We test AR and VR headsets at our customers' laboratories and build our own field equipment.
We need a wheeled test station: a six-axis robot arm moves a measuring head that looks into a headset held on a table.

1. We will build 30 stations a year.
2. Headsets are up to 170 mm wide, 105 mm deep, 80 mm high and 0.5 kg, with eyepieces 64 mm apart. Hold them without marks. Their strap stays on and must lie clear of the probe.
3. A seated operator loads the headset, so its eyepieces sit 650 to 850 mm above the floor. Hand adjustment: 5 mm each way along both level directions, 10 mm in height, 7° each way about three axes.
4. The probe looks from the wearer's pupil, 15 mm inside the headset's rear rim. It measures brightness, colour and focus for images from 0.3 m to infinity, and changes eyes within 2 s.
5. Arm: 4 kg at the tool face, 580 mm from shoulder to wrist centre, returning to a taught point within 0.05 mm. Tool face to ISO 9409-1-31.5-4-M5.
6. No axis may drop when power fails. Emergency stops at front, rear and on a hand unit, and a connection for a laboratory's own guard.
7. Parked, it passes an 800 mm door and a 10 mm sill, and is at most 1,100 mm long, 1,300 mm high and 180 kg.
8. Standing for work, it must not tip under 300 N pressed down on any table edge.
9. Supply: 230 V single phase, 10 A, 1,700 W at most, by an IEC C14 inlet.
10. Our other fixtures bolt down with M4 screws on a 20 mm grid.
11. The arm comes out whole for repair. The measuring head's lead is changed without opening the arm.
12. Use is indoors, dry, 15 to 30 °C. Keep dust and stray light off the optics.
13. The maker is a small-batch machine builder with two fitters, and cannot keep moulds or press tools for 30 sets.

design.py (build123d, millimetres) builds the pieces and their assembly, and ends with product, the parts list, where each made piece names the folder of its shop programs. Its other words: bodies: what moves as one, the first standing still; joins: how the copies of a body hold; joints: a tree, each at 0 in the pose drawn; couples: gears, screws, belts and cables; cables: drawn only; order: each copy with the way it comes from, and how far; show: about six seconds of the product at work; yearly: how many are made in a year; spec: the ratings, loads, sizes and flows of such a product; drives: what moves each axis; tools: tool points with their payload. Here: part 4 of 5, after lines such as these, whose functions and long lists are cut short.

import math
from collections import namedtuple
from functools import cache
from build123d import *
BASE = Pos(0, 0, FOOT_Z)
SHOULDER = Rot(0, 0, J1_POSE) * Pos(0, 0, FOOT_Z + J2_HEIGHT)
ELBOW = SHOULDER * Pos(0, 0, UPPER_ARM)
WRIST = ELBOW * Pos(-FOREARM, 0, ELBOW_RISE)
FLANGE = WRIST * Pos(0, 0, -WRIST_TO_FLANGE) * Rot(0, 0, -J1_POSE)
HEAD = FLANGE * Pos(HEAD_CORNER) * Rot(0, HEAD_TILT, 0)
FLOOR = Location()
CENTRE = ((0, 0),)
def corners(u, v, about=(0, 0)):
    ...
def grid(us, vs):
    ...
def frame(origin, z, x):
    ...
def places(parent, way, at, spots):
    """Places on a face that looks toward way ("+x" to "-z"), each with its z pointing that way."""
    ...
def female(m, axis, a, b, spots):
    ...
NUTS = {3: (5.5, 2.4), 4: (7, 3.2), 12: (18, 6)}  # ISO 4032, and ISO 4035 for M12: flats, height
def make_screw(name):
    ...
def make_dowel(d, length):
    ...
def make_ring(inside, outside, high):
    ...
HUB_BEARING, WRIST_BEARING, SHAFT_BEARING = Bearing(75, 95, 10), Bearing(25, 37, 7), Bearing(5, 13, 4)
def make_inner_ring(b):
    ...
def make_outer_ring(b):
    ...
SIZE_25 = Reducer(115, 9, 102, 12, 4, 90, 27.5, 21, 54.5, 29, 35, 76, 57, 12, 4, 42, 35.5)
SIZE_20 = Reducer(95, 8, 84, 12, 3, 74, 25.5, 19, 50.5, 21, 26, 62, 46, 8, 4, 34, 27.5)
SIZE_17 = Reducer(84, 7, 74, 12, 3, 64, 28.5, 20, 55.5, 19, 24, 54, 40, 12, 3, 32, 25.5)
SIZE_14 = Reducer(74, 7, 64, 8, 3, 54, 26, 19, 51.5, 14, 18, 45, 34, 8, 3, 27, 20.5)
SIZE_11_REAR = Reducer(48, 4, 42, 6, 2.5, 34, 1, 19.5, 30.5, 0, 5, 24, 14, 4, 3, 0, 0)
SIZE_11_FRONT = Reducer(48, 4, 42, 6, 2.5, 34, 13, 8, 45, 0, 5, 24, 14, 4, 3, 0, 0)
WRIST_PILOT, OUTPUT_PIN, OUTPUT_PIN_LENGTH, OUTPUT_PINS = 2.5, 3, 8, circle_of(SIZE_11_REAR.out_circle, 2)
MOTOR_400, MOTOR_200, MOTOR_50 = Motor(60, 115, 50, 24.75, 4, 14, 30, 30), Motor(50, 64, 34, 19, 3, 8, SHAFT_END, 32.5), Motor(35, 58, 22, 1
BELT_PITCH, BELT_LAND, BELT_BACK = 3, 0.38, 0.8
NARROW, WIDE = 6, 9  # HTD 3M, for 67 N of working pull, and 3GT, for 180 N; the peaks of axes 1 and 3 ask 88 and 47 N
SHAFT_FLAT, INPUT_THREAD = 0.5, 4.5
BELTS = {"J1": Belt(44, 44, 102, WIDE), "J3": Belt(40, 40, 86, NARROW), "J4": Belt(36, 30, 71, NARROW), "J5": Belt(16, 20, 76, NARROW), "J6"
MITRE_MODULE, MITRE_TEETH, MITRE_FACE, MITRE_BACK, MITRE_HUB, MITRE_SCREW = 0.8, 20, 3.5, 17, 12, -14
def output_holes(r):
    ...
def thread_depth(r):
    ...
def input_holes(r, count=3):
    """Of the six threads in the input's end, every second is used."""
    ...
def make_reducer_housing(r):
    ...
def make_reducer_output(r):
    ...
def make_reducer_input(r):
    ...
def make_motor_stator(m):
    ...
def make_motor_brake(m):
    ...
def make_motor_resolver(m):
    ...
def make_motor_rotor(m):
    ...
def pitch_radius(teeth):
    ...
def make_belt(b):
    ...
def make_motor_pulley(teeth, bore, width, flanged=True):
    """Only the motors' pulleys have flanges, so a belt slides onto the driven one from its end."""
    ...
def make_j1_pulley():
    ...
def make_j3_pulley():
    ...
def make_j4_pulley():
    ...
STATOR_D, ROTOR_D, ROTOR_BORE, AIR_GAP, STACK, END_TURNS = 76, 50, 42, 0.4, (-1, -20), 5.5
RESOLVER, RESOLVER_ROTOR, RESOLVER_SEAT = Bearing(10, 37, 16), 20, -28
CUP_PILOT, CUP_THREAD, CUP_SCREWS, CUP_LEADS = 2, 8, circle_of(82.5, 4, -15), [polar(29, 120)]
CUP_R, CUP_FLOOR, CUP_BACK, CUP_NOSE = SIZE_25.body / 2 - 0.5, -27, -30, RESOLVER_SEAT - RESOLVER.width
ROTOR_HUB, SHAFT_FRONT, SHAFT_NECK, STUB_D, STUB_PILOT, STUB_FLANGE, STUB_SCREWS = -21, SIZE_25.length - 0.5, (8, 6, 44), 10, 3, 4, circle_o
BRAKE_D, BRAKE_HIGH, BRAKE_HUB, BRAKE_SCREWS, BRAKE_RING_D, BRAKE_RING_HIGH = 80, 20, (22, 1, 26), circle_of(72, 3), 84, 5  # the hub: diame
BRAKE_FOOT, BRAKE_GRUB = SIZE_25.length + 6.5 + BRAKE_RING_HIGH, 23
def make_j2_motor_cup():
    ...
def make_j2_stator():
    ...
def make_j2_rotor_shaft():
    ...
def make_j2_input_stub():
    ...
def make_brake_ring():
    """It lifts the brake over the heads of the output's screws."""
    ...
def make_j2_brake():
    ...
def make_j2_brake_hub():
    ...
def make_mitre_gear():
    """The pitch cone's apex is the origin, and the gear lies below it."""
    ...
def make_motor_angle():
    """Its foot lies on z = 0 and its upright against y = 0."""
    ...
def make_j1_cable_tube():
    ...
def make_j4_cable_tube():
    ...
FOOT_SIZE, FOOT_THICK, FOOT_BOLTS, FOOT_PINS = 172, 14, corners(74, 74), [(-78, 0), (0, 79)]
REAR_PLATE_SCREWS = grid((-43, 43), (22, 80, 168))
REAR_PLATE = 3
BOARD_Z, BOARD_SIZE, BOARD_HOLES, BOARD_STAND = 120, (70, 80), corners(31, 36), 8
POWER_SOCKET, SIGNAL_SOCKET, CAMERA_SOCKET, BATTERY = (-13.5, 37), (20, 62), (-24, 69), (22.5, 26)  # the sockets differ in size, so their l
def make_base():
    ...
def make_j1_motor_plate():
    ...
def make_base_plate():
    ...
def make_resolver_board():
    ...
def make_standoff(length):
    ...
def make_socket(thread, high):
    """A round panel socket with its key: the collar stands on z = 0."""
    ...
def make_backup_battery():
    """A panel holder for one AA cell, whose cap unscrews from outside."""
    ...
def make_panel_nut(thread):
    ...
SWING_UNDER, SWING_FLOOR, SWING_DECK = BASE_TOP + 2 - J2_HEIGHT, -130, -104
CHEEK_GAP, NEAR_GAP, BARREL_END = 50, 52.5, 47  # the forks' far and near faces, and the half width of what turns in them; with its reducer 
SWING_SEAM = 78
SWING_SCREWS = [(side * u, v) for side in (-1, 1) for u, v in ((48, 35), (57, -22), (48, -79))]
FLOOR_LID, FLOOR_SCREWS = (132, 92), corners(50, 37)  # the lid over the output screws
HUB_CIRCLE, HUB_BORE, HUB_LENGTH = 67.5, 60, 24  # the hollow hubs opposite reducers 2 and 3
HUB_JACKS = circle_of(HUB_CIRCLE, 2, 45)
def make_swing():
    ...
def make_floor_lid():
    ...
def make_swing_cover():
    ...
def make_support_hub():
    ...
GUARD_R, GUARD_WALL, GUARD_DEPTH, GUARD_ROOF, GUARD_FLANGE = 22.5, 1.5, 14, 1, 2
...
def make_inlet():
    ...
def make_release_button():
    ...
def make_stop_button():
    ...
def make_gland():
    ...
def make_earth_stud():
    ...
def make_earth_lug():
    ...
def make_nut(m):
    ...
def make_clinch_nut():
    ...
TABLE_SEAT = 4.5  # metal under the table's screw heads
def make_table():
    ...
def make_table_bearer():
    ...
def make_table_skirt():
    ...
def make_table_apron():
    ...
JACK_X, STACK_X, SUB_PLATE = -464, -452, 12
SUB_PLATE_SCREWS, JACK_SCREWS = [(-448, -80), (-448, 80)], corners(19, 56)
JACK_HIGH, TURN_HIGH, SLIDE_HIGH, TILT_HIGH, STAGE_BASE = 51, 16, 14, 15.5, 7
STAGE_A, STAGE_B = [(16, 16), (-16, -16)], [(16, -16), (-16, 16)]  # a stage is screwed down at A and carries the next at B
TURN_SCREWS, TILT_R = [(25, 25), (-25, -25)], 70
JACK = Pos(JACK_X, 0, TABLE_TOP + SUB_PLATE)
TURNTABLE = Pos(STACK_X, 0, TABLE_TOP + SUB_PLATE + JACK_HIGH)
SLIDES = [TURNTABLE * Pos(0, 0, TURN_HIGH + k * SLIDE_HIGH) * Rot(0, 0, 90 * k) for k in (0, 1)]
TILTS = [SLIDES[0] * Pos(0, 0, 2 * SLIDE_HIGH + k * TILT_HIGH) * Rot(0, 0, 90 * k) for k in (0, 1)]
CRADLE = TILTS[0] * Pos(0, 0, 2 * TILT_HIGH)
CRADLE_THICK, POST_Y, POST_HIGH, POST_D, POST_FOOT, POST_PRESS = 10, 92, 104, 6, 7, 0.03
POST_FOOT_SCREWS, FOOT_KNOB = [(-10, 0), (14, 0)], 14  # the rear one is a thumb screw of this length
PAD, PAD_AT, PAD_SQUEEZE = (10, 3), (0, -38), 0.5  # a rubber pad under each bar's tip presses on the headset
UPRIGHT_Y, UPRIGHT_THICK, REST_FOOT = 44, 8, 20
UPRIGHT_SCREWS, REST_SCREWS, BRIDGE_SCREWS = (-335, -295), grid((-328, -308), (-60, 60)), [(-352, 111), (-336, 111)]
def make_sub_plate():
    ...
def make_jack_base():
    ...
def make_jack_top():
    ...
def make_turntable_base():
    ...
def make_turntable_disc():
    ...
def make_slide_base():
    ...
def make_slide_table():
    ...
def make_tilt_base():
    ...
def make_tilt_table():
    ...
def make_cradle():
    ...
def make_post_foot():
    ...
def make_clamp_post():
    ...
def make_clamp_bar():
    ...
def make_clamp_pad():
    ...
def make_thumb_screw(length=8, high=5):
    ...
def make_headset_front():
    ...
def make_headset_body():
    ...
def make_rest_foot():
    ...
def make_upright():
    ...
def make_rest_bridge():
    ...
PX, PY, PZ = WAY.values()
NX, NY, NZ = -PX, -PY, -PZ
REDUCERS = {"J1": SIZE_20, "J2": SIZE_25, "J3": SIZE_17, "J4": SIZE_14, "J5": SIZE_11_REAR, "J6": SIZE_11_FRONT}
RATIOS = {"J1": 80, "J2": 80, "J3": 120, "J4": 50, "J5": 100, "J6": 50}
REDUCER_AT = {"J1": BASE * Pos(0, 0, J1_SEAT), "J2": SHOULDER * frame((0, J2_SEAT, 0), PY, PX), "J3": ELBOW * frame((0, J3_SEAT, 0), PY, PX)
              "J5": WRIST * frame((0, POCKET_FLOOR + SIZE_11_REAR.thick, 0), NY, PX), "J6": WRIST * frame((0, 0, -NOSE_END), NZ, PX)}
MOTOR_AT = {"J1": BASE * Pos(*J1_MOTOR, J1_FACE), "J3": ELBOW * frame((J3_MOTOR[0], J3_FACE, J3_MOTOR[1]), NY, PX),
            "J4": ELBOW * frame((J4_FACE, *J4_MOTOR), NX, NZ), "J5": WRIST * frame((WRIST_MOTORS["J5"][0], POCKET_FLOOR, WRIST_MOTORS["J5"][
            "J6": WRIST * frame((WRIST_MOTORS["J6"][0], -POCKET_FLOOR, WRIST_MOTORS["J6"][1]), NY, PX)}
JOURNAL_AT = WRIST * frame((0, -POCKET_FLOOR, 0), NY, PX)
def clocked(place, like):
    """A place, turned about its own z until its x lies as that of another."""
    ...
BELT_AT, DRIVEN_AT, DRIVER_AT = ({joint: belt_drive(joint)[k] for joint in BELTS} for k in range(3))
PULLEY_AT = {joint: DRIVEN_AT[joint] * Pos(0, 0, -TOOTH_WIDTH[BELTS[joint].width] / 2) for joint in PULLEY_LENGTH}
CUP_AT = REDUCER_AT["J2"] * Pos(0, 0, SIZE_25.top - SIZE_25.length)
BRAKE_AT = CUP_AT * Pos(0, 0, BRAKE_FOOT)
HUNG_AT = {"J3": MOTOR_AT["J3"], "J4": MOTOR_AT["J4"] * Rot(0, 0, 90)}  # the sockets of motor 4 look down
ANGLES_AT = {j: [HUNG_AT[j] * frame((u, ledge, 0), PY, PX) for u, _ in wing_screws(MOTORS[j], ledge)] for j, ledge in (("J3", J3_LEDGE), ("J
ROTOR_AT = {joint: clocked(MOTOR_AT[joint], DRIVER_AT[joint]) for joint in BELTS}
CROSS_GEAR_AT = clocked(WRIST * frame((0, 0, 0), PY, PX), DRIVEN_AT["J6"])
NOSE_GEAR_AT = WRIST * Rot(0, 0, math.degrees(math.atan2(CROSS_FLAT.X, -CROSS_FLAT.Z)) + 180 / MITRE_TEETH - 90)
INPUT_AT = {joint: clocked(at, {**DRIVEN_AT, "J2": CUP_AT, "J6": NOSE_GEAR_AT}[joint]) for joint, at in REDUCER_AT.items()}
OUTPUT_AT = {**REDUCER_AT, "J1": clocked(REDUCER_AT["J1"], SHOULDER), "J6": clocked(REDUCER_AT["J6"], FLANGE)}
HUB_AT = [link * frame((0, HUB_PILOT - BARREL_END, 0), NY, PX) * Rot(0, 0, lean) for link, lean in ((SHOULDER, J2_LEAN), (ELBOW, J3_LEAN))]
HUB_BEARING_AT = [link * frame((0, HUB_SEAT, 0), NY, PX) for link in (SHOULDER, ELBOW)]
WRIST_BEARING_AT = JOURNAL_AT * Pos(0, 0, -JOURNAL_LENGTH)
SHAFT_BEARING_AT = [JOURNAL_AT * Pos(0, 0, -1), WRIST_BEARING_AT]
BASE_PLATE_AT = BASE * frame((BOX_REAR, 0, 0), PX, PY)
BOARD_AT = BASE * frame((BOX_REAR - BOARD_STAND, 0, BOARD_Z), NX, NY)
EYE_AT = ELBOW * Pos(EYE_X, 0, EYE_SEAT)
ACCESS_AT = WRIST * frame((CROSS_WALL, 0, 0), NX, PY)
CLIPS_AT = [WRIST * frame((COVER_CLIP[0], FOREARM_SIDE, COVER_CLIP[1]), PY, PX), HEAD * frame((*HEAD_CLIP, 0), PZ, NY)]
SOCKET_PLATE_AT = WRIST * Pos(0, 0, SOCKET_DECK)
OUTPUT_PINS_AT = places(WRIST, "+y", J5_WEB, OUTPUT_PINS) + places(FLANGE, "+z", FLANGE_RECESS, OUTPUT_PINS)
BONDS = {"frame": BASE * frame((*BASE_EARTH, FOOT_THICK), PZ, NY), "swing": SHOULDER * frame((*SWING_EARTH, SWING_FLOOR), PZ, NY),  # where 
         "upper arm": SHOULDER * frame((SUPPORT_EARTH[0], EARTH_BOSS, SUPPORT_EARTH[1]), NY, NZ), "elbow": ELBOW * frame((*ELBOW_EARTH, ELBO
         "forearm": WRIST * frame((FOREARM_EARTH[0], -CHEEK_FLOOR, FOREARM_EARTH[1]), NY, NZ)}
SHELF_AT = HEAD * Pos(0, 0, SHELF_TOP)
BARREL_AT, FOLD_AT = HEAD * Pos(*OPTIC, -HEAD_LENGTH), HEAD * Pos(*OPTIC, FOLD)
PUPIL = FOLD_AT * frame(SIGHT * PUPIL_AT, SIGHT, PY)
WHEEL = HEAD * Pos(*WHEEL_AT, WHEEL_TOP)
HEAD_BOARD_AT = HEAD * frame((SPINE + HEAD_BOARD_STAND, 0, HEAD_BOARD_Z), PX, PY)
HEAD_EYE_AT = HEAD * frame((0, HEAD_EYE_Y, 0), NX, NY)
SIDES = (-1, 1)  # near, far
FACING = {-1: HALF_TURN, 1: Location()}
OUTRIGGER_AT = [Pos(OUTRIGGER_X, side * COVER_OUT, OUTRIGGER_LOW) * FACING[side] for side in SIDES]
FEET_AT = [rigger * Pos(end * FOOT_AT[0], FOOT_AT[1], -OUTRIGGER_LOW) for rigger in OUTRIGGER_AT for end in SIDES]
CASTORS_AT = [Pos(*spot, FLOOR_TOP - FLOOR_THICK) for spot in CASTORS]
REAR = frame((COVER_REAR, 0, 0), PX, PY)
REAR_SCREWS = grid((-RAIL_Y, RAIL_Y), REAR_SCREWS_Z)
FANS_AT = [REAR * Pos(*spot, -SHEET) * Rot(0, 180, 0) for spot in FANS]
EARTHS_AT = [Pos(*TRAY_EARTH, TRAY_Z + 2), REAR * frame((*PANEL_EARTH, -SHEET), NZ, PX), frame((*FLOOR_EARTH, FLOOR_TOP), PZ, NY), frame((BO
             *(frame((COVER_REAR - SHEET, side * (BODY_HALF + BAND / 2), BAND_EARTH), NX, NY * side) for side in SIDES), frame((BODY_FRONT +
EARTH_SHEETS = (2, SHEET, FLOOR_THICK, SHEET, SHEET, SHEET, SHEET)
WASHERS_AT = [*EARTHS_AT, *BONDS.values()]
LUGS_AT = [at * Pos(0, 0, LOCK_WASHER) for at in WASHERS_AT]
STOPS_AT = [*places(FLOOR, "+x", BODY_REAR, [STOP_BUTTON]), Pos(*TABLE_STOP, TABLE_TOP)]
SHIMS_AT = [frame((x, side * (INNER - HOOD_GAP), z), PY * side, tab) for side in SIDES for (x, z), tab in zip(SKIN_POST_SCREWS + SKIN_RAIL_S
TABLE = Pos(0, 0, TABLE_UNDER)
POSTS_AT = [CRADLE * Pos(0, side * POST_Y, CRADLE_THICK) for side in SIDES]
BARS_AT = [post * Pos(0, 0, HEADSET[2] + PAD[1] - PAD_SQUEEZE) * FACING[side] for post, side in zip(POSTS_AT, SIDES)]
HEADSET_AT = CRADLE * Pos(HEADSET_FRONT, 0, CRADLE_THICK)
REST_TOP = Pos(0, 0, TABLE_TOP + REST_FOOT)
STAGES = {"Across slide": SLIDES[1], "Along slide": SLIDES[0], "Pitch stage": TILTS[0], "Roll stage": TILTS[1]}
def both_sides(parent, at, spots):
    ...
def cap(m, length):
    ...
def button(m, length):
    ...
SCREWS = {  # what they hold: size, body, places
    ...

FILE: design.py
    "guard": (button(4, 8), "elbow", places(HUB_AT[1], "+z", HUB_LENGTH + GUARD_FLANGE, HUB_JACKS)),
    **{f"{link} earth": (button(4, 8), link, [at * Pos(0, 0, LOCK_WASHER + LUG_THICK)]) for link, at in BONDS.items()},
    "foot": (cap(12, 30), "frame", places(BASE, "+z", FOOT_THICK, FOOT_BOLTS)),
    "base plate": (cap(4, 10), "frame", places(BASE_PLATE_AT, "+z", REAR_PLATE, REAR_PLATE_SCREWS)),
    "standoffs": (button(3, 6), "frame", places(BASE_PLATE_AT, "+z", REAR_PLATE, about((0, BOARD_Z), BOARD_HOLES))),
    "resolver board": (button(3, 6), "frame", places(BOARD_AT, "+z", 1.6, BOARD_HOLES)),
    "floor lid": (button(3, 6), "swing", places(SHOULDER, "+z", SWING_DECK + SHEET, FLOOR_SCREWS)),
    "swing covers": (cap(3, 8), "swing", both_sides(SHOULDER, SWING_SEAM + 3, SWING_SCREWS)),
    "arm support": (cap(4, 20), "upper arm", places(SHOULDER, "-y", SUPPORT_SEAT, SUPPORT_SCREWS)),
    "arm covers": (cap(3, 8), "upper arm", places(SHOULDER, "-y", -ARM_SEAM[-1] - 3, ARM_SCREWS[-1]) + places(SHOULDER, "+y", ARM_SEAM[1] + 3, ARM_SCREWS[1])),
    "elbow cover": (cap(3, 8), "elbow", places(ELBOW, "+z", ELBOW_RIM + 3, ELBOW_SCREWS)),
    "elbow eye": (cap(3, 30), "elbow", places(ELBOW, "+z", EYE_SEAT + 24, EYE_SCREWS)),
    "wrist covers": (cap(3, 8), "forearm", both_sides(WRIST, FOREARM_SEAM + 3, FOREARM_SCREWS)),
    "socket plate": (button(3, 6), "forearm", places(SOCKET_PLATE_AT, "+z", 2, SOCKET_SCREWS)),
    "access cover": (button(3, 6), "forearm", places(ACCESS_AT, "+z", 1.5, ACCESS_SCREWS)),
    **{f"{link} clip": (button(4, 8), link, places(at, "+z", CLIP_LEGS, [(CLIP_REACH, 0)])) for link, at in zip(("forearm", "flange"), CLIPS_AT)},
    "journal": (button(3, 8), "forearm", places(JOURNAL_AT, "+z", JOURNAL_FLANGE, JOURNAL_SCREWS)),
    "wrist lid": (cap(2, 6), "wrist", [WRIST * on_drum(angle, y, WRIST_R + 1.5) for angle, y in LID_SCREWS]),
    "tool plate": (cap(5, 12), "flange", places(FLANGE, "-z", TOOL_BOLT_SEAT, TOOL_BOLTS)),
    "neck": ("ISO4026 M5x10", "flange", [places(FLANGE * Rot(0, 0, angle), "+x", GROOVE_R + 10, [(0, SPIGOT_GROOVE)])[0] for angle in NECK_SCREWS]),
    "barrel": ("ISO4026 M3x6", "flange", places(BARREL_AT, "+x", BARREL_FLAT + 6, [(0, BARREL_FLATS[0])])),
    "periscope": ("ISO4026 M3x4", "flange", places(BARREL_AT, "+x", BARREL_FLAT + 4, [(0, BARREL_FLATS[1])])),
    "filter wheel": ("ISO4026 M2x4", "filter wheel", places(WHEEL, "+x", STEPPER_SHAFT / 2 - SHAFT_FLAT + 4, [(0, WHEEL_SCREW)])),
    "head": (cap(4, 14), "flange", places(FLANGE, "+z", BRACKET_UNDER + BRACKET_PLATE, BRACKET_SCREWS.values())),
    "head shells": (button(3, 8), "flange", places(HEAD, "-x", 0, [(side * y, z) for y, z in SHELL_SCREWS for side in SIDES])
                    + places(HEAD, "+x", HEAD_DEPTH, [(side * SHELL_REAR_SCREW[0], SHELL_REAR_SCREW[1]) for side in SIDES])),
    "head eye": (cap(3, 10), "flange", places(HEAD, "-x", -4.5, HEAD_EYE_SCREWS)),
    "camera shelf": (button(3, 10), "flange", places(SHELF_AT, "-z", -SHELF_THICK, SHELF_SCREWS)),
    "camera": (cap(2.5, 10), "flange", places(SHELF_AT, "-z", -SHELF_THICK, about(OPTIC, CAMERA_SCREWS))),
    "stepper": (cap(2, 10), "flange", places(SHELF_AT, "-z", -SHELF_THICK, about(WHEEL_AT, STEPPER_SCREWS))),
    "spectrometer": (button(3, 10), "flange", places(SHELF_AT, "-z", -SHELF_THICK, about(SPECTROMETER_AT, SPECTROMETER_SCREWS))),
    "head board": (button(3, 10), "flange", places(HEAD_BOARD_AT, "+z", 1.6, HEAD_BOARD_HOLES)),
    "castors": (cap(6, 8), "frame", [at for castor in CASTORS_AT for at in places(castor, "-z", -2.5, CASTOR_HOLES)]),
    "controller": (cap(6, 8), "frame", places(Pos(CONTROLLER.at), "+z", 2, ears(CONTROLLER))),
    "skids": (cap(6, 14), "frame", places(FLOOR, "+z", FLOOR_TOP + SKID[1], SKID_SCREWS)),
    "units": (button(4, 6), "frame", places(FLOOR, "+z", TRAY_Z + 4, UNIT_SCREWS)),
    "tray": (button(5, 10), "frame", places(FLOOR, "+z", TRAY_Z + 2, TRAY_SCREWS)),
    "hood": (button(5, 10), "frame", both_sides(FLOOR, BODY_HALF, SKIN_POST_SCREWS + SKIN_RAIL_SCREWS) + places(FLOOR, "+x", BODY_REAR, HOOD_SCREWS)),
    "outriggers": (cap(6, 25), "frame", [at for rigger in OUTRIGGER_AT for at in places(rigger, "+y", 12, grid(OUTRIGGER_BOLTS, [OUTRIGGER_BOLT_Z - OUTRIGGER_LOW]))]),
    "rear panel": (cap(5, 10), "frame", places(REAR, "+z", 0, REAR_SCREWS)),
    "fans": (button(4, 10), "frame", places(REAR, "+z", 0, [spot for fan in FANS for spot in about(fan, FAN_HOLES)])),
    "inlet": (button(3, 10), "frame", places(REAR, "+z", 3, about(INLET, INLET_SCREWS))),
    "holder": (button(4, 8), "frame", places(REAR, "+z", SHEET, HOLDER_SCREWS)),
    "table": (cap(5, 16), "frame", places(TABLE, "+z", TABLE_SEAT, TABLE_FRAME_SCREWS)),
    "table edge": (cap(5, 10), "frame", places(TABLE, "+z", TABLE_SEAT, TABLE_EDGE_SCREWS)),
    "sub plate": (cap(4, 14), "frame", places(FLOOR, "+z", TABLE_TOP + 7, SUB_PLATE_SCREWS)),
    "jack": (cap(4, 16), "frame", places(JACK, "+z", 8, JACK_SCREWS)),
    "Turntable": (cap(3, 12), "Jack", places(TURNTABLE, "+z", 7, TURN_SCREWS)),
    **{stage: (cap(3, 8), under, places(STAGES[stage], "+z", 3.6, STAGE_A))
       for under, stage in (("Turntable", "Along slide"), ("Along slide", "Across slide"), ("Across slide", "Pitch stage"), ("Pitch stage", "Roll stage"))},
    "cradle": (cap(3, 10), "Roll stage", places(CRADLE, "+z", 5.5, STAGE_A)),
    "post feet": (cap(3, 14), "Roll stage", [at for post in POSTS_AT for at in places(post, "+z", POST_FOOT, POST_FOOT_SCREWS[:1])]),
    "rest": (cap(4, 10), "frame", places(FLOOR, "+z", TABLE_TOP + 3.5, REST_SCREWS)),
    "uprights": (cap(4, 16), "frame", places(FLOOR, "-z", TABLE_TOP + 11, grid(UPRIGHT_SCREWS, (-UPRIGHT_Y, UPRIGHT_Y)))),
    "bridge": (cap(3, 14), "frame", both_sides(REST_TOP, UPRIGHT_Y + UPRIGHT_THICK / 2, BRIDGE_SCREWS)),
}


def screw_places(size):
    return [at for name, _, spots in SCREWS.values() if name == size for at in spots]


def screw_name(size):
    return size.replace("ISO4762", "Cap screw").replace("ISO7380", "Button screw").replace("ISO4026", "Set screw")


if __name__ == "__main__":
    assembly = Compound(children=[
        BASE * make_base(),  # Base-1
        SHOULDER * make_swing(),  # Swing-1
        SHOULDER * make_upper_arm(),  # Upper arm-1
        SHOULDER * make_arm_support(),  # Arm support-1
        ELBOW * make_elbow(),  # Elbow-1
        WRIST * make_forearm(),  # Forearm-1
        WRIST * make_wrist(),  # Wrist-1
        FLANGE * make_tool_flange(),  # Tool flange-1
        *[SHOULDER * FACING[side] * make_swing_cover() for side in SIDES],  # Swing cover
        SHOULDER * make_near_arm_cover(),  # Near arm cover-1
        SHOULDER * make_far_arm_cover(),  # Far arm cover-1
        ELBOW * make_elbow_cover(),  # Elbow cover-1
        WRIST * make_near_wrist_cover(),  # Near wrist cover-1
        WRIST * make_far_wrist_cover(),  # Far wrist cover-1
        WRIST * make_wrist_lid(),  # Wrist lid-1
        SHOULDER * Pos(0, 0, SWING_DECK) * make_floor_lid(),  # Floor lid-1
        EYE_AT * make_elbow_eye(),  # Elbow eye-1
        WRIST * Pos(0, 0, -NOSE_END) * make_nose_ring(),  # Nose ring-1
        *[at * make_dowel(OUTPUT_PIN, OUTPUT_PIN_LENGTH) for at in OUTPUT_PINS_AT],  # Output pin
        ACCESS_AT * make_access_cover(),  # Access cover-1
        *[at * make_lead_clip() for at in CLIPS_AT],  # Lead clip
        CLIPS_AT[0] * Pos(CLIP_REACH, 0, 0) * make_insert(),  # Insert-1
        REDUCER_AT["J1"] * make_reducer_housing(SIZE_20),  # J1 reducer housing-1
        OUTPUT_AT["J1"] * make_reducer_output(SIZE_20),  # J1 reducer output-1
        INPUT_AT["J1"] * make_reducer_input(SIZE_20),  # J1 reducer input-1
        REDUCER_AT["J2"] * make_reducer_housing(SIZE_25),  # J2 reducer housing-1
        OUTPUT_AT["J2"] * make_reducer_output(SIZE_25),  # J2 reducer output-1
        INPUT_AT["J2"] * make_reducer_input(SIZE_25),  # J2 reducer input-1
        REDUCER_AT["J3"] * make_reducer_housing(SIZE_17),  # J3 reducer housing-1
        OUTPUT_AT["J3"] * make_reducer_output(SIZE_17),  # J3 reducer output-1
        INPUT_AT["J3"] * make_reducer_input(SIZE_17),  # J3 reducer input-1
        REDUCER_AT["J4"] * make_reducer_housing(SIZE_14),  # J4 reducer housing-1
        OUTPUT_AT["J4"] * make_reducer_output(SIZE_14),  # J4 reducer output-1
        INPUT_AT["J4"] * make_reducer_input(SIZE_14),  # J4 reducer input-1
        REDUCER_AT["J5"] * make_reducer_housing(SIZE_11_REAR),  # J5 reducer housing-1
        OUTPUT_AT["J5"] * make_reducer_output(SIZE_11_REAR),  # J5 reducer output-1
        INPUT_AT["J5"] * make_reducer_input(SIZE_11_REAR),  # J5 reducer input-1
        REDUCER_AT["J6"] * make_reducer_housing(SIZE_11_FRONT),  # J6 reducer housing-1
        OUTPUT_AT["J6"] * make_reducer_output(SIZE_11_FRONT),  # J6 reducer output-1
        INPUT_AT["J6"] * make_reducer_input(SIZE_11_FRONT),  # J6 reducer input-1
        MOTOR_AT["J1"] * make_motor_stator(MOTOR_400),  # Large motor stator-1
        MOTOR_AT["J1"] * make_motor_brake(MOTOR_400),  # Large motor brake-1
        MOTOR_AT["J1"] * make_motor_resolver(MOTOR_400),  # Large motor resolver-1
        ROTOR_AT["J1"] * make_motor_rotor(MOTOR_400),  # Large motor rotor-1
        CUP_AT * make_j2_motor_cup(),  # J2 motor cup-1
        CUP_AT * make_j2_stator(),  # J2 stator-1
        CUP_AT * Pos(0, 0, STACK[1]) * make_ring(ROTOR_BORE, ROTOR_D, STACK[0] - STACK[1]),  # J2 rotor-1
        CUP_AT * make_j2_rotor_shaft(),  # J2 rotor shaft-1
        CUP_AT * Pos(0, 0, CUP_NOSE) * make_ring(RESOLVER_ROTOR + 2 * AIR_GAP, RESOLVER.outside, RESOLVER.width),  # J2 resolver stator-1
        CUP_AT * Pos(0, 0, CUP_NOSE) * make_ring(RESOLVER.bore, RESOLVER_ROTOR, RESOLVER.width),  # J2 resolver rotor-1
        BRAKE_AT * make_brake_ring(),  # Brake ring-1
        BRAKE_AT * make_j2_brake(),  # J2 brake-1
        BRAKE_AT * make_j2_brake_hub(),  # J2 brake hub-1
        MOTOR_AT["J3"] * make_motor_stator(MOTOR_200),  # Medium motor stator-1
        MOTOR_AT["J3"] * make_motor_brake(MOTOR_200),  # Medium motor brake-1
        MOTOR_AT["J3"] * make_motor_resolver(MOTOR_200),  # Medium motor resolver-1
        ROTOR_AT["J3"] * make_motor_rotor(MOTOR_200),  # Medium motor rotor-1
        *[MOTOR_AT[j] * make_motor_stator(MOTOR_50) for j in ("J4", "J5", "J6")],  # Small motor stator
        *[MOTOR_AT[j] * make_motor_brake(MOTOR_50) for j in ("J4", "J5", "J6")],  # Small motor brake
        *[MOTOR_AT[j] * make_motor_resolver(MOTOR_50) for j in ("J4", "J5", "J6")],  # Small motor resolver
        *[ROTOR_AT[j] * make_motor_rotor(MOTOR_50) for j in ("J4", "J5", "J6")],  # Small motor rotor
        MOTOR_AT["J1"] * make_j1_motor_plate(),  # J1 motor plate-1
        HUNG_AT["J3"] * make_j3_motor_plate(),  # J3 motor plate-1
        HUNG_AT["J4"] * make_j4_motor_plate(),  # J4 motor plate-1
        *[at * make_motor_angle() for angles in ANGLES_AT.values() for at in angles],  # Motor angle
        *[MOTOR_AT[j] * make_wrist_motor_plate() for j in WRIST_MOTORS],  # Wrist motor plate
        DRIVER_AT["J1"] * make_motor_pulley(BELTS["J1"].driver, MOTOR_400.shaft, WIDE),  # Pulley 44 teeth-1
        DRIVER_AT["J3"] * make_motor_pulley(BELTS["J3"].driver, MOTOR_200.shaft, NARROW),  # Narrow pulley 40 teeth-1
        DRIVER_AT["J4"] * make_motor_pulley(BELTS["J4"].driver, MOTOR_50.shaft, NARROW),  # Pulley 30 teeth-1
        DRIVER_AT["J5"] * make_motor_pulley(BELTS["J5"].driver, MOTOR_50.shaft, NARROW),  # Pulley 20 teeth-1
        DRIVER_AT["J6"] * make_motor_pulley(BELTS["J6"].driver, MOTOR_50.shaft, NARROW),  # Pulley 16 teeth-1
        *[DRIVEN_AT[j] * make_motor_pulley(BELTS[j].driven, SHAFT_BEARING.bore, NARROW, flanged=False) for j in WRIST_MOTORS],  # Plain pulley 16 teeth
        PULLEY_AT["J1"] * make_j1_pulley(),  # J1 pulley-1
        CUP_AT * make_j2_input_stub(),  # J2 input stub-1
        PULLEY_AT["J3"] * make_j3_pulley(),  # J3 pulley-1
        PULLEY_AT["J4"] * make_j4_pulley(),  # J4 pulley-1
        BELT_AT["J1"] * make_belt(BELTS["J1"]),  # J1 belt-1
        BELT_AT["J3"] * make_belt(BELTS["J3"]),  # J3 belt-1
        BELT_AT["J4"] * make_belt(BELTS["J4"]),  # J4 belt-1
        BELT_AT["J5"] * make_belt(BELTS["J5"]),  # J5 belt-1
        BELT_AT["J6"] * make_belt(BELTS["J6"]),  # J6 belt-1
        *[at * make_mitre_gear() for at in (CROSS_GEAR_AT, NOSE_GEAR_AT)],  # Mitre gear
        clocked(JOURNAL_AT, CROSS_GEAR_AT) * make_cross_shaft(),  # Cross shaft-1
        JOURNAL_AT * make_wrist_journal(),  # Wrist journal-1
        *[at * make_support_hub() for at in HUB_AT],  # Support hub
        HUB_AT[1] * make_pulley_guard(),  # Pulley guard-1
        *[at * make_inner_ring(HUB_BEARING) for at in HUB_BEARING_AT],  # Hub bearing inner
        *[at * make_outer_ring(HUB_BEARING) for at in HUB_BEARING_AT],  # Hub bearing outer
        WRIST_BEARING_AT * make_inner_ring(WRIST_BEARING),  # Wrist bearing inner-1
        WRIST_BEARING_AT * make_outer_ring(WRIST_BEARING),  # Wrist bearing outer-1
        *[at * make_inner_ring(SHAFT_BEARING) for at in SHAFT_BEARING_AT],  # Shaft bearing inner
        *[at * make_outer_ring(SHAFT_BEARING) for at in SHAFT_BEARING_AT],  # Shaft bearing outer
        SHOULDER * frame((0, BARREL_END, 0), PY, PX) * make_j2_seal_ring(),  # J2 seal ring-1
        ELBOW * frame((0, BARREL_END, 0), PY, PX) * make_j3_seal_ring(),  # J3 seal ring-1
        SHOULDER * Pos(0, 0, SWING_FLOOR) * make_j1_cable_tube(),  # J1 cable tube-1
        WRIST * frame((FOREARM_REAR - 8, 0, 0), NX, PY) * make_j4_cable_tube(),  # J4 cable tube-1
        *[at * make_dowel(4, 12) for at in places(SHOULDER, "+y", SPLIT - 6, SUPPORT_PINS)],  # Support pin
        *[at * make_dowel(6, 16) for at in places(BASE, "+z", -8, FOOT_PINS)],  # Foot pin
        BASE_PLATE_AT * make_base_plate(),  # Base plate-1
        BOARD_AT * make_resolver_board(),  # Resolver board-1
        *[at * make_standoff(BOARD_STAND) for at in places(BOARD_AT, "-z", 0, BOARD_HOLES)],  # Standoff
        BASE_PLATE_AT * Pos(*POWER_SOCKET, REAR_PLATE) * make_socket(36, 20),  # Socket M36-1
        BASE_PLATE_AT * Pos(*SIGNAL_SOCKET, REAR_PLATE) * make_socket(24, 20),  # Socket M24-1
        BASE_PLATE_AT * Pos(*BATTERY, REAR_PLATE) * make_backup_battery(),  # Backup battery-1
        *[at * make_port_plug() for at in places(SOCKET_PLATE_AT, "+z", 2, SOCKET_PORTS)],  # Port plug
        BASE_PLATE_AT * Pos(*POWER_SOCKET, -3) * make_panel_nut(36),  # Panel nut M36-1
        BASE_PLATE_AT * Pos(*SIGNAL_SOCKET, -3) * make_panel_nut(24),  # Panel nut M24-1
        BASE_PLATE_AT * Pos(*BATTERY, -3) * make_panel_nut(20),  # Panel nut M20-1
        SOCKET_PLATE_AT * make_socket_plate(),  # Socket plate-1
        *[at * make_socket(*USER_SOCKETS[0][2:]) for at in (SOCKET_PLATE_AT * Pos(*USER_SOCKETS[0][:2], 2), REAR * Pos(*DATA_SOCKET))],  # Socket M16
        *[at * make_panel_nut(16) for at in (SOCKET_PLATE_AT * Pos(*USER_SOCKETS[0][:2], -3), *places(REAR, "+z", -SHEET - 3, [DATA_SOCKET, RELEASE_BUTTON]))],  # Panel nut M16
        *[at * make_socket(*USER_SOCKETS[1][2:]) for at in (SOCKET_PLATE_AT * Pos(*USER_SOCKETS[1][:2], 2), HEAD * Pos(*HEAD_SOCKET))],  # Socket M8
        *[at * make_panel_nut(8) for at in (SOCKET_PLATE_AT * Pos(*USER_SOCKETS[1][:2], -3), HEAD * Pos(*HEAD_SOCKET, -9))],  # Panel nut M8
        FLANGE * make_tool_plate(),  # Tool plate-1
        FLANGE * Pos(*TOOL_PIN[0], -14) * make_dowel(5, 20),  # Tool pin-1
        FLANGE * make_head_bracket(),  # Head bracket-1
        *[at * make_dowel(4, 10) for at in places(FLANGE, "+z", BRACKET_UNDER - 5, BRACKET_PINS.values())],  # Head pin
        HEAD * make_near_head_shell(),  # Near head shell-1
        HEAD * make_far_head_shell(),  # Far head shell-1
        HEAD_EYE_AT * make_head_eye(),  # Head eye-1
        HEAD_EYE_AT * Pos(0, HEAD_EYE_HIGH) * make_eye_bush(),  # Eye bush-1
        HEAD * make_optical_chassis(),  # Optical chassis-1
        SHELF_AT * make_camera_shelf(),  # Camera shelf-1
        SHELF_AT * Pos(*OPTIC) * make_camera(),  # Camera-1
        SHELF_AT * Pos(*SPECTROMETER_AT) * make_spectrometer(),  # Spectrometer-1
        SHELF_AT * Pos(*WHEEL_AT) * make_filter_stepper(),  # Filter stepper-1
        WHEEL * make_filter_stepper_rotor(),  # Filter stepper rotor-1
        WHEEL * Pos(*HOME_SPOT, -MAGNET[1]) * make_disc(*MAGNET),  # Home magnet-1
        WHEEL * Pos(*HOME_SPOT, HOME_GAP) * make_disc(HOME_D, HOME_LENGTH),  # Home switch-1
        *[SHELF_AT * Pos(0, 0, -SHELF_THICK / 2) * Rot(turn, 0, 0) * make_shelf_seal() for turn in (180, 0)],  # Shelf seal
        BARREL_AT * make_probe_seal(),  # Probe seal-1
        WHEEL * make_filter_wheel(),  # Filter wheel-1
        *[at * make_disc(FILTER_D, 2) for at in places(WHEEL, "+z", -2.5, FILTER_SPOTS)],  # Filter
        HEAD * Pos(*OPTIC, CHASSIS_FOOT) * make_beam_splitter(),  # Beam splitter-1

        HEAD * Pos(*OPTIC, CHASSIS_FOOT + CUBE) * make_disc(*FOCUS_LENS),  # Focus lens-1
        BARREL_AT * make_lens_barrel(),  # Lens barrel-1
        *[at * make_lens(RELAY_LENS) for at in places(BARREL_AT, "+z", RELAY_SEAT, CENTRE) + places(SHELF_AT, "-z", CAMERA_LENS_SEAT, [OPTIC])],  # Relay lens
        FOLD_AT * make_periscope(),  # Periscope-1
        FOLD_AT * make_fold_mirror(),  # Fold mirror-1
        FOLD_AT * Pos(*MIRROR_PIN[0], -13) * make_dowel(2, 6),  # Mirror pin-1
        PUPIL * make_pupil_cap(),  # Pupil cap-1
        PUPIL * Pos(0, 0, PUPIL_SEAT + sag(PUPIL_LENS.crown, 7) - PUPIL_LENS.thick + sag(PUPIL_LENS.back, PUPIL_LENS.d)) * make_lens(PUPIL_LENS),  # Pupil lens-1
        HEAD_BOARD_AT * make_head_board(),  # Head board-1
        *[at * make_ring(3.2, 6, HEAD_BOARD_STAND) for at in places(HEAD_BOARD_AT, "-z", 0, HEAD_BOARD_HOLES)],  # Board spacer
        Pos(0, 0, FLOOR_TOP) * make_floor_plate(),  # Floor plate-1
        *[Pos(POST_X[0], side * RAIL_Y, POST_Z) * FACING[side] * make_front_post() for side in SIDES],  # Front post
        *[Pos(POST_X[1], side * RAIL_Y, POST_Z) * make_rear_post() for side in SIDES],  # Rear post
        *[Pos(RAIL_X, side * RAIL_Y, z) * make_long_rail() for side in SIDES for z in (FLOOR_TOP + TUBE / 2, MID_RAIL_Z)],  # Long rail
        Pos(POST_X[0] + TUBE / 2, 0, FLOOR_TOP + SKID[1] + CLEAT_PLAY) * make_cleat(),  # Cleat-1
        *[Pos(0, side * SKID_Y, FLOOR_TOP) * make_skid() for side in SIDES],  # Skid
        *[Pos(RAIL_X, side * RAIL_Y, TOP_RAIL_Z) * make_top_rail() for side in SIDES],  # Top rail
        *[Pos(x, 0, z) * make_cross_tube() for x, z in [(POST_X[0], FLOOR_TOP + TUBE / 2), *grid(BEARER_X, [MID_RAIL_Z]), (POST_X[1], FRAME_TOP - TUBE / 2)]],  # Cross tube
        Pos(POST_X[0], 0, FRAME_TOP - TUBE / 2) * make_front_table_tube(),  # Front table tube-1
        Pos(TABLE_TUBE_X, 0, FRAME_TOP - TUBE / 2) * make_rear_table_tube(),  # Rear table tube-1
        *[Pos(OUTRIGGER_X, side * (INNER + SILL[0]), FLOOR_TOP) * FACING[side] * make_sill() for side in SIDES],  # Sill
        BASE * make_arm_shelf(),  # Arm shelf-1
        *[Pos(RAIL_X, side * RUNNER_Y, TRAY_Z) * FACING[side] * make_tray_runner() for side in SIDES],  # Tray runner
        *[at * make_hood_shim() for at in SHIMS_AT],  # Hood shim
        *[Pos(0, side * (BODY_HALF - SHEET / 2), 0) * make_side_skin() for side in SIDES],  # Side skin
        *[Pos(0, side * (BODY_HALF - SHEET / 2), 0) * make_rear_skin() for side in SIDES],  # Rear skin
        Pos(BODY_FRONT, 0, 0) * make_front_panel(),  # Front panel-1
        frame((BODY_FRONT, *STOP_WAY), PX, PY) * make_grommet(),  # Grommet-1
        FLOOR * make_deck(),  # Deck-1
        FLOOR * make_rear_deck(),  # Rear deck-1
        *[Pos(0, side * (COVER_OUT - SHEET / 2), 0) * make_cover_plate() for side in SIDES],  # Cover plate
        *[Pos(0, side * (BODY_HALF + BAND / 2), 0) * make_cover_band() for side in SIDES],  # Cover band
        *[at * make_outrigger() for at in OUTRIGGER_AT],  # Outrigger
        *[at * make_foot_pad() for at in FEET_AT],  # Foot pad
        *[at * make_foot_stem() for at in FEET_AT],  # Foot stem
        *[at * Pos(0, 0, OUTRIGGER_LOW - NUTS[12][1]) * make_nut(12) for at in FEET_AT],  # Lock nut
        *[at * make_castor_plate() for at in CASTORS_AT],  # Castor plate
        *[at * make_castor_fork() for at in CASTORS_AT],  # Castor fork
        *[at * Pos(CASTOR_TRAIL, 0, CASTOR_AXLE) * make_castor_wheel() for at in CASTORS_AT],  # Castor wheel
        Pos(COVER_REAR, 0, 0) * make_rear_panel(),  # Rear panel-1
        *[at * make_panel_spacer() for at in places(REAR, "+z", -SHEET - PANEL_GAP, REAR_SCREWS)],  # Panel spacer
        *[at * make_fan() for at in FANS_AT],  # Fan
        REAR * Pos(*INLET) * make_inlet(),  # Mains inlet-1
        *[at * make_nut(3) for at in places(REAR, "-z", -SHEET, about(INLET, INLET_SCREWS))],  # Nut M3
        *[at * make_stop_button() for at in STOPS_AT],  # Stop button
        *[at * Pos(0, 0, -thick - 3) * make_panel_nut(22) for at, thick in zip(STOPS_AT, (SHEET, STOP_SEAT))],  # Panel nut M22
        REAR * Pos(*RELEASE_BUTTON) * make_release_button(),  # Brake release button-1
        *[at * make_socket(12, 13) for at in (REAR * Pos(*GUARD_SOCKET), BASE_PLATE_AT * Pos(*CAMERA_SOCKET, REAR_PLATE))],  # Socket M12
        REAR * Pos(*PENDANT_GLAND) * make_gland(),  # Gland-1
        *[at * make_panel_nut(12) for at in places(REAR, "+z", -SHEET - 3, [PENDANT_GLAND, GUARD_SOCKET]) + places(BASE_PLATE_AT, "+z", -3, [CAMERA_SOCKET])],  # Panel nut M12
        Pos(COVER_REAR, 0, HOLDER[3]) * make_pendant_holder(),  # Pendant holder-1
        *[at * make_nut(4) for at in places(REAR, "-z", -SHEET, HOLDER_SCREWS)],  # Nut M4
        Pos(COVER_REAR, 0, HOLDER[3] + SHEET) * make_pendant(),  # Teach pendant-1
        Pos(0, 0, TRAY_Z) * make_equipment_tray(),  # Equipment tray-1
        *[at * make_clinch_nut() for at in places(FLOOR, "-z", TRAY_Z, UNIT_SCREWS)],  # Clinch nut
        *[at * Pos(0, 0, -thick) * make_earth_stud() for at, thick in zip(EARTHS_AT, EARTH_SHEETS)],  # Earth stud
        *[at * make_ring(4.3, 8, LOCK_WASHER) for at in WASHERS_AT],  # Lock washer
        *[at * make_earth_lug() for at in LUGS_AT],  # Earth lug
        *[at * Pos(0, 0, LUG_THICK) * make_nut(4) for at in LUGS_AT[:len(EARTHS_AT)]],  # Earth nut
        Pos(CONTROLLER.at) * make_unit(CONTROLLER),  # Robot controller-1
        Pos(COMPUTER.at) * make_unit(COMPUTER),  # Computer-1
        Pos(SUPPLY.at) * make_unit(SUPPLY),  # Power supply-1
        Pos(BREAKER.at) * make_unit(BREAKER),  # Breaker-1
        TABLE * make_table(),  # Table-1
        TABLE * make_table_bearer(),  # Table bearer-1
        FLOOR * make_table_skirt(),  # Table skirt-1
        FLOOR * make_table_apron(),  # Table apron-1
        Pos(0, 0, TABLE_TOP) * make_sub_plate(),  # Sub plate-1
        JACK * make_jack_base(),  # Jack base-1
        JACK * make_jack_top(),  # Jack top-1
        TURNTABLE * make_turntable_base(),  # Turntable base-1
        TURNTABLE * make_turntable_disc(),  # Turntable disc-1
        *[at * make_slide_base() for at in SLIDES],  # Slide base
        *[at * make_slide_table() for at in SLIDES],  # Slide table
        *[at * make_tilt_base() for at in TILTS],  # Tilt base
        *[at * make_tilt_table() for at in TILTS],  # Tilt table
        CRADLE * make_cradle(),  # Cradle-1
        *[at * make_post_foot() for at in POSTS_AT],  # Post foot
        *[at * make_clamp_post() for at in POSTS_AT],  # Clamp post
        *[at * make_clamp_bar() for at in BARS_AT],  # Clamp bar
        *[at * Pos(*PAD_AT) * make_clamp_pad() for at in BARS_AT],  # Clamp pad
        *[places(at, "+y", POST_D / 2, [(0, 3)])[0] * make_thumb_screw() for at in BARS_AT],  # Thumb screw
        *[at * Pos(*POST_FOOT_SCREWS[1], POST_FOOT - FOOT_KNOB) * make_thumb_screw(FOOT_KNOB, 9) for at in POSTS_AT],  # Foot knob
        HEADSET_AT * make_headset_front(),  # Headset front-1
        HEADSET_AT * make_headset_body(),  # Headset body-1
        Pos(0, 0, TABLE_TOP) * make_rest_foot(),  # Rest foot-1
        *[REST_TOP * Pos(0, side * UPRIGHT_Y, 0) * make_upright() for side in SIDES],  # Upright
        REST_TOP * make_rest_bridge(),  # Rest bridge-1
        *[at * make_screw("ISO4026 M2x4") for at in screw_places("ISO4026 M2x4")],  # Set screw M2x4
        *[at * make_screw("ISO4026 M3x3") for at in screw_places("ISO4026 M3x3")],  # Set screw M3x3
        *[at * make_screw("ISO4026 M3x4") for at in screw_places("ISO4026 M3x4")],  # Set screw M3x4
        *[at * make_screw("ISO4026 M3x6") for at in screw_places("ISO4026 M3x6")],  # Set screw M3x6
        *[at * make_screw("ISO4026 M5x10") for at in screw_places("ISO4026 M5x10")],  # Set screw M5x10
        *[at * make_screw("ISO4762 M2x6") for at in screw_places("ISO4762 M2x6")],  # Cap screw M2x6
        *[at * make_screw("ISO4762 M2x10") for at in screw_places("ISO4762 M2x10")],  # Cap screw M2x10
        *[at * make_screw("ISO4762 M2.5x8") for at in screw_places("ISO4762 M2.5x8")],  # Cap screw M2.5x8
        *[at * make_screw("ISO4762 M2.5x10") for at in screw_places("ISO4762 M2.5x10")],  # Cap screw M2.5x10
        *[at * make_screw("ISO4762 M3x8") for at in screw_places("ISO4762 M3x8")],  # Cap screw M3x8
        *[at * make_screw("ISO4762 M3x10") for at in screw_places("ISO4762 M3x10")],  # Cap screw M3x10
        *[at * make_screw("ISO4762 M3x12") for at in screw_places("ISO4762 M3x12")],  # Cap screw M3x12
        *[at * make_screw("ISO4762 M3x14") for at in screw_places("ISO4762 M3x14")],  # Cap screw M3x14
        *[at * make_screw("ISO4762 M3x20") for at in screw_places("ISO4762 M3x20")],  # Cap screw M3x20
        *[at * make_screw("ISO4762 M3x25") for at in screw_places("ISO4762 M3x25")],  # Cap screw M3x25
        *[at * make_screw("ISO4762 M3x30") for at in screw_places("ISO4762 M3x30")],  # Cap screw M3x30
        *[at * make_screw("ISO4762 M3x40") for at in screw_places("ISO4762 M3x40")],  # Cap screw M3x40
        *[at * make_screw("ISO4762 M3x45") for at in screw_places("ISO4762 M3x45")],  # Cap screw M3x45
        *[at * make_screw("ISO4762 M4x10") for at in screw_places("ISO4762 M4x10")],  # Cap screw M4x10
        *[at * make_screw("ISO4762 M4x12") for at in screw_places("ISO4762 M4x12")],  # Cap screw M4x12
        *[at * make_screw("ISO4762 M4x14") for at in screw_places("ISO4762 M4x14")],  # Cap screw M4x14
        *[at * make_screw("ISO4762 M4x16") for at in screw_places("ISO4762 M4x16")],  # Cap screw M4x16
        *[at * make_screw("ISO4762 M4x20") for at in screw_places("ISO4762 M4x20")],  # Cap screw M4x20
        *[at * make_screw("ISO4762 M5x10") for at in screw_places("ISO4762 M5x10")],  # Cap screw M5x10
        *[at * make_screw("ISO4762 M5x12") for at in screw_places("ISO4762 M5x12")],  # Cap screw M5x12
        *[at * make_screw("ISO4762 M5x16") for at in screw_places("ISO4762 M5x16")],  # Cap screw M5x16
        *[at * make_screw("ISO4762 M6x8") for at in screw_places("ISO4762 M6x8")],  # Cap screw M6x8
        *[at * make_screw("ISO4762 M6x14") for at in screw_places("ISO4762 M6x14")],  # Cap screw M6x14
        *[at * make_screw("ISO4762 M6x25") for at in screw_places("ISO4762 M6x25")],  # Cap screw M6x25
        *[at * make_screw("ISO4762 M12x30") for at in screw_places("ISO4762 M12x30")],  # Cap screw M12x30
        *[at * make_screw("ISO7380 M3x6") for at in screw_places("ISO7380 M3x6")],  # Button screw M3x6
        *[at * make_screw("ISO7380 M3x8") for at in screw_places("ISO7380 M3x8")],  # Button screw M3x8
        *[at * make_screw("ISO7380 M3x10") for at in screw_places("ISO7380 M3x10")],  # Button screw M3x10
        *[at * make_screw("ISO7380 M4x6") for at in screw_places("ISO7380 M4x6")],  # Button screw M4x6
        *[at * make_screw("ISO7380 M4x8") for at in screw_places("ISO7380 M4x8")],  # Button screw M4x8
        *[at * make_screw("ISO7380 M4x10") for at in screw_places("ISO7380 M4x10")],  # Button screw M4x10
        *[at * make_screw("ISO7380 M5x6") for at in screw_places("ISO7380 M5x6")],  # Button screw M5x6
        *[at * make_screw("ISO7380 M5x10") for at in screw_places("ISO7380 M5x10")],  # Button screw M5x10
    ])

# ---------------------------------------------------------------- product
CAST, BAR, STEEL, SHEET_STEEL, SHEET_ALU = "aluminium A356", "aluminium 6061-T6", "mild steel S235", "steel DC01", "aluminium 5052-H32"
WHITE, DARK, BLACK, BRIGHT = "white paint", "#262628 paint", "#141414 paint", "aluminium"
MADE = {
    (CAST, WHITE): ["Base", "Swing", "Upper arm", "Arm support", "Elbow", "Forearm", "Wrist"],
    ("PA12", WHITE): ["Swing cover", "Near arm cover", "Far arm cover", "Elbow cover", "Near wrist cover", "Far wrist cover", "Wrist lid"],
    ("PA12", "white plastic"): ["Pulley guard"],
    (BAR, WHITE): ["Elbow eye", "Nose ring"],
    (SHEET_ALU, WHITE): ["Floor lid", "Socket plate", "Base plate", "Access cover"],
    (BAR, BRIGHT): ["J1 pulley", "J3 pulley", "J4 pulley", "Motor angle", "J2 motor cup", "Brake ring", "Support hub", "Wrist journal", "Tool plate", "Rest foot"],
    (BAR, "black anodised"): ["J2 seal ring", "J3 seal ring", "Head bracket", "Near head shell", "Far head shell", "Head eye", "Optical chassis", "Camera shelf", "Filter wheel", "Lens barrel", "Periscope",
                   "Pupil cap", "Table", "Sub plate", "Cradle", "Post foot", "Clamp bar", "Upright", "Rest bridge", "J1 cable tube", "J4 cable tube"],
    ("alloy steel 42CrMo4", "blackened steel"): ["J2 rotor shaft", "J2 input stub", "Clamp post"],
    ("stainless steel 304", "stainless steel"): ["Tool flange", "Cross shaft"],
    (STEEL, "zinc steel"): ["J1 motor plate", "J3 motor plate", "J4 motor plate", "Wrist motor plate", "Skid"],
    (STEEL, DARK): ["Floor plate", "Front post", "Rear post", "Long rail", "Top rail", "Cross tube", "Front table tube", "Rear table tube", "Sill", "Arm shelf", "Tray runner", "Cleat"],
    (STEEL, BLACK): ["Outrigger"],
    (STEEL, WHITE): ["Table bearer"],
    (SHEET_STEEL, WHITE): ["Side skin", "Rear skin", "Front panel", "Deck", "Rear deck", "Table skirt", "Table apron"],
    (SHEET_STEEL, DARK): ["Cover plate", "Cover band", "Rear panel", "Pendant holder"],
    ("galvanised steel DX51D", "zinc steel"): ["Equipment tray"],
    ("FR4", "green plastic"): ["Resolver board", "Head board"],
}


def bought(name, material, finish, grams=None, threads=None):
    return {key: value for key, value in (("bought", name), ("material", material), ("finish", finish), ("grams", grams), ("threads", threads)) if value}


def thread(male, d, pitch, a, b):
    return [{"male": male, "d": d, "pitch": pitch, "from": (0, 0, a), "to": (0, 0, b)}]


def reducer_pieces(joint, size, torque, grams):
    r = REDUCERS[joint]
    name = f"strain wave reducer size {size}, {RATIOS[joint]}:1, {torque} N m, {'high-torque series, hollow shaft' if r.bore else 'input shaft'}, with crossed roller bearing and seals"
    end = r.top - r.length
    cup = female(3, "z", CUP_PILOT - r.depth, CUP_PILOT + CUP_THREAD - r.depth, CUP_SCREWS) if r is SIZE_25 else None
    threads = {"housing": cup, "output": female(r.out_screw, "z", r.top, r.top - thread_depth(r), output_holes(r)), "input": female(3, "z", end, end + INPUT_THREAD, input_holes(r, 6)) if r.bore else None}
    return {f"{joint} reducer {part}": bought(name, "steel", "steel", g, threads[part]) for part, g in zip(threads, grams)}


def motor_pieces(kind, m, watts, grams):
    name = f"{'60 mm' if m is MOTOR_400 else 'short multi-pole'} AC servo motor 230 V {watts} W with 24 V holding brake and resolver"
    threads = {"stator": female(m.screw, "z", 0, -7, corners(m.pitch, m.pitch)), "brake": None, "resolver": None, "rotor": None}
    return {f"{kind} motor {part}": bought(name, "steel", "steel" if part == "rotor" else BLACK, g, threads[part]) for part, g in zip(threads, grams)}


def stage_pieces(fixed, moving, name, grams, threads):
    return {fixed: bought(name, "aluminium", BLACK, grams[0]), moving: bought(name, "aluminium", BLACK, grams[1], threads)}


def pulley_piece(teeth, bore, width, kind):
    return bought(f"timing pulley {BELT_FORM[width]} for {width} mm belt, {teeth} teeth, {kind}, D bore {bore} with set screw thread", "aluminium", BRIGHT,
                  threads=female(3, "x", bore / 2 - SHAFT_FLAT, pitch_radius(teeth) - BELT_LAND, CENTRE))


BELT_FORM = {NARROW: "HTD 3M", WIDE: "3GT"}
PANEL_PITCH = {36: 1.5, 24: 1.5, 22: 1, 20: 1, 16: 1.5, 12: 1.5, 8: 1}
CASTOR, FOOT = "swivel castor 75 mm, 80 kg", "levelling foot M12 x 80 with non-slip sole"
BRAKE = f"flat spring-applied holding brake {BRAKE_D} mm, 2.5 N m, 24 V 8 W, hub with D bore {STUB_D}"
KIT = f"frameless AC servo motor kit {STATOR_D} mm with potted stator, 230 V 500 W, 1.5 N m"
PIECES = {
    **{name: {"folder": name.lower().replace(" ", "_"), "material": material, "finish": finish} for (material, finish), names in MADE.items() for name in names},
    **{screw_name(size): {"bought": size} for size, _, _ in SCREWS.values()},
    **reducer_pieces("J1", 20, 44, (938, 276, 120)), **reducer_pieces("J2", 25, 82, (1428, 420, 200)), **reducer_pieces("J3", 17, 31, (680, 210, 100)),
    **reducer_pieces("J4", 14, 7, (483, 142, 74)), **reducer_pieces("J5", 11, 5, (100, 58, 2)), **reducer_pieces("J6", 11, 3.5, (140, 18, 6)),
    **motor_pieces("Large", MOTOR_400, 400, (800, 380, 70, 250)), **motor_pieces("Medium", MOTOR_200, 200, (420, 190, 45, 120)), **motor_pieces("Small", MOTOR_50, 50, (180, 75, 20, 50)),
    "J2 stator": bought(KIT, "steel", BLACK, 480), "J2 rotor": bought(KIT, "steel", "steel", 85),
    **{f"J2 resolver {part}": bought(f"frameless resolver size 15, bore {RESOLVER.bore}", "steel", "steel", grams) for part, grams in (("stator", 60), ("rotor", 25))},
    "J2 brake": bought(BRAKE, "steel", "zinc steel", 480), "J2 brake hub": bought(BRAKE, "steel", "steel", 70, female(3, "x", STUB_D / 2 - SHAFT_FLAT, BRAKE_HUB[0] / 2, [(0, BRAKE_GRUB)])),
    **{f"Pulley {size[0]} teeth": pulley_piece(*size, "flanged") for size in ((44, 14, WIDE), (30, 5, NARROW), (20, 5, NARROW), (16, 5, NARROW))},
    "Plain pulley 16 teeth": pulley_piece(16, 5, NARROW, "without flanges"),
    "Narrow pulley 40 teeth": pulley_piece(40, 8, NARROW, "flanged"),
    **{f"{joint} belt": bought(f"timing belt {BELT_FORM[b.width]}, {b.teeth * BELT_PITCH} long, {b.width} wide", "rubber", "black rubber") for joint, b in BELTS.items()},
    "Mitre gear": bought(f"mitre gear module {MITRE_MODULE}, {MITRE_TEETH} teeth, hardened, D bore with set screw thread", "steel", "steel",
                         threads=female(3, "x", SHAFT_BEARING.bore / 2 - SHAFT_FLAT, MITRE_HUB / 2, [(0, MITRE_SCREW)])),
    "Lead clip": bought("nylon P-clip 4 mm, 10 wide, M4, black", "PA6", "black plastic"), "Insert": {"bought": f"INSERT M4x{INSERT}"},
    "Eye bush": bought(f"nylon cable bush {EYE_BUSH} x {EYE_BORE} x {HEAD_EYE_THICK}, black", "PA6", "black plastic"),
    **{f"Hub bearing {ring}": bought("thin section ball bearing 6815-2RS, 75 x 95 x 10", "steel", "steel", grams) for ring, grams in (("inner", 60), ("outer", 90))},
    **{f"{kind} bearing {ring}": {"bought": f"BEARING {size}"} for kind, size in (("Wrist", 6805), ("Shaft", 695)) for ring in ("inner", "outer")},
    "Support pin": {"bought": "ISO2338 4x12"}, "Foot pin": {"bought": "ISO2338 6x16"}, "Tool pin": {"bought": "ISO2338 5x20"},
    "Output pin": {"bought": "ISO2338 3x8"}, "Head pin": {"bought": "ISO2338 4x10"}, "Mirror pin": {"bought": "ISO2338 2x6"}, "Home magnet": {"bought": "MAGNET 3x2"}, "Clamp pad": {"bought": "FOOT 10x3"},
    "Nut M3": {"bought": "ISO4032 M3"}, "Nut M4": {"bought": "ISO4032 M4"}, "Lock nut": {"bought": "ISO4035 M12"}, "Clinch nut": {"bought": "CLINCH M4"}, "Gland": {"bought": "GLAND M12"},
    "Earth stud": {"bought": f"STUD M{STUD_D}x12"}, "Earth nut": {"bought": "ISO4032 M4"}, "Lock washer": bought("serrated lock washer M4, DIN 6798 A", "steel", "zinc steel"),
    "Earth lug": bought("earth lug M4, crimped on 1 to 2.5 mm2", "copper", "tin"),
    "Standoff": bought(f"hexagon standoff M3 x {BOARD_STAND}, tapped through", "brass", "brass", threads=female(3, "z", 0, BOARD_STAND, CENTRE)),
    "Board spacer": bought(f"nylon spacer 3.2 x 6 x {HEAD_BOARD_STAND}", "PA6", "white plastic"),
    "Panel spacer": bought(f"hexagon spacer M5 x {PANEL_GAP}, male and female", "steel", "zinc steel", threads=thread(True, 5, 0.8, 0, -8) + thread(False, 5, 0.8, PANEL_GAP, PANEL_GAP - 12)),
    "Port plug": bought(f"push-in rubber plug for a {PORT_D} mm hole", "rubber", "grey rubber"),
    "Hood shim": bought(f"slotted shim for M5, {HOOD_GAP} thick", "steel", "zinc steel"), "Grommet": bought(f"rubber grommet for a {GROMMET_HOLE} mm hole", "rubber", "black rubber"),
    **{f"{kind} seal": bought(f"black foam tape {FOAM_WIDTH} x {FOAM}, self-adhesive", "foam", "black rubber") for kind in ("Shelf", "Probe")},
    "Backup battery": bought("panel holder M20 with lithium cell ER14505, 3.6 V 2.6 Ah", "PA6", "black plastic", 35, thread(True, 20, PANEL_PITCH[20], 0, -10)),
    "Home switch": bought("Hall switch 4 mm, 5 V, open collector", "brass", "nickel", 2),
    "Focus lens": bought("liquid lens -5 to +15 dioptres with driver, 5 V, PWM input", "glass", "clear"),
    "Brake release button": bought("push button 16 mm with guard collar, 24 V", "PA6", "black plastic", 15, thread(True, 16, PANEL_PITCH[16], 0, -10)),
    **{f"Socket M{d}": bought(f"keyed circular panel socket M{d}", "brass", "nickel", threads=thread(True, d, PANEL_PITCH[d], 0, -10)) for d in (36, 24, 16, 12, 8)},
    **{f"Panel nut M{d}": bought(f"panel nut M{d} x {pitch}", "brass", "nickel", threads=thread(False, d, pitch, 0, 3)) for d, pitch in PANEL_PITCH.items()},
    "Camera": bought("cooled CMOS camera module with FPD-Link III serialiser, 12 V 3 W", "aluminium", BLACK, 55, female(2.5, "z", 0, 5, CAMERA_SCREWS)),
    "Spectrometer": bought("miniature spectrometer module 380 to 780 nm, 5 V 1 W", "aluminium", BLACK, 70, female(3, "z", 0, 6, SPECTROMETER_SCREWS)),
    "Filter stepper": bought("stepper motor 15 mm, 12 V 0.15 A", "steel", "steel", 22, female(2, "z", 0, 5, STEPPER_SCREWS)),
    "Filter stepper rotor": bought("stepper motor 15 mm, 12 V 0.15 A", "steel", "steel", 2),
    **{name: bought(what, "glass", "clear") for name, what in (("Filter", "tristimulus filter glass 12.5 x 2"), ("Beam splitter", "beam splitter cube 20 mm with fibre port"),
                                                              ("Relay lens", f"cemented achromat {RELAY_LENS.d} mm, f {RELAY_LENS.focal}"), ("Fold mirror", "rod mirror 18 mm, front silvered, with a pin hole"),
                                                              ("Pupil lens", f"cemented achromat {PUPIL_LENS.d} mm, f {PUPIL_LENS.focal}"))},
    "Foot pad": bought(FOOT, "PA6", "black plastic", 90), "Foot stem": bought(FOOT, "steel", "zinc steel", threads=thread(True, 12, 1.75, 25, STEM_TOP)),
    "Castor plate": bought(CASTOR, "steel", BLACK), "Castor fork": bought(CASTOR, "steel", BLACK), "Castor wheel": bought(CASTOR, "PA6", "black plastic"),
    "Fan": bought("fan 80 mm, 24 V 2 W", "PBT-GF30", "black plastic", 80, female(4, "z", 0, 25, FAN_HOLES)),
    "Mains inlet": bought("mains inlet IEC 60320 C14 with two-pole switch and fuse, 250 V 10 A", "PA6", "black plastic", 45),
    "Stop button": bought("emergency stop button 22 mm, two break contacts, 24 V", "PA6", "red plastic", 50, thread(True, 22, PANEL_PITCH[22], 0, -12)),
    "Teach pendant": bought("teach pendant 24 V with stop button and enabling switch", "ABS", "black plastic", 1100),
    "Robot controller": bought("six-axis servo controller 230 V 1500 W with brake outputs and safe torque off", "steel", "grey paint", 12000),
    "Computer": bought("fanless industrial computer 24 V 60 W, with FPD-Link III frame grabber and RS-485 port", "aluminium", BLACK, 2400),
    "Power supply": bought("enclosed power supply 230 V to 24 V 150 W", "aluminium", BRIGHT, 600),
    "Breaker": bought("two-pole residual-current circuit breaker 230 V 10 A, 30 mA type B, with terminal block and, behind a partition, a 1 A fuse terminal", "PA6", "grey plastic", 450),
    **stage_pieces("Jack base", "Jack top", "laboratory jack with lead screw", (420, 260), female(3, "z", JACK_HIGH, JACK_HIGH - 6.5, about((STACK_X - JACK_X, 0), TURN_SCREWS))),
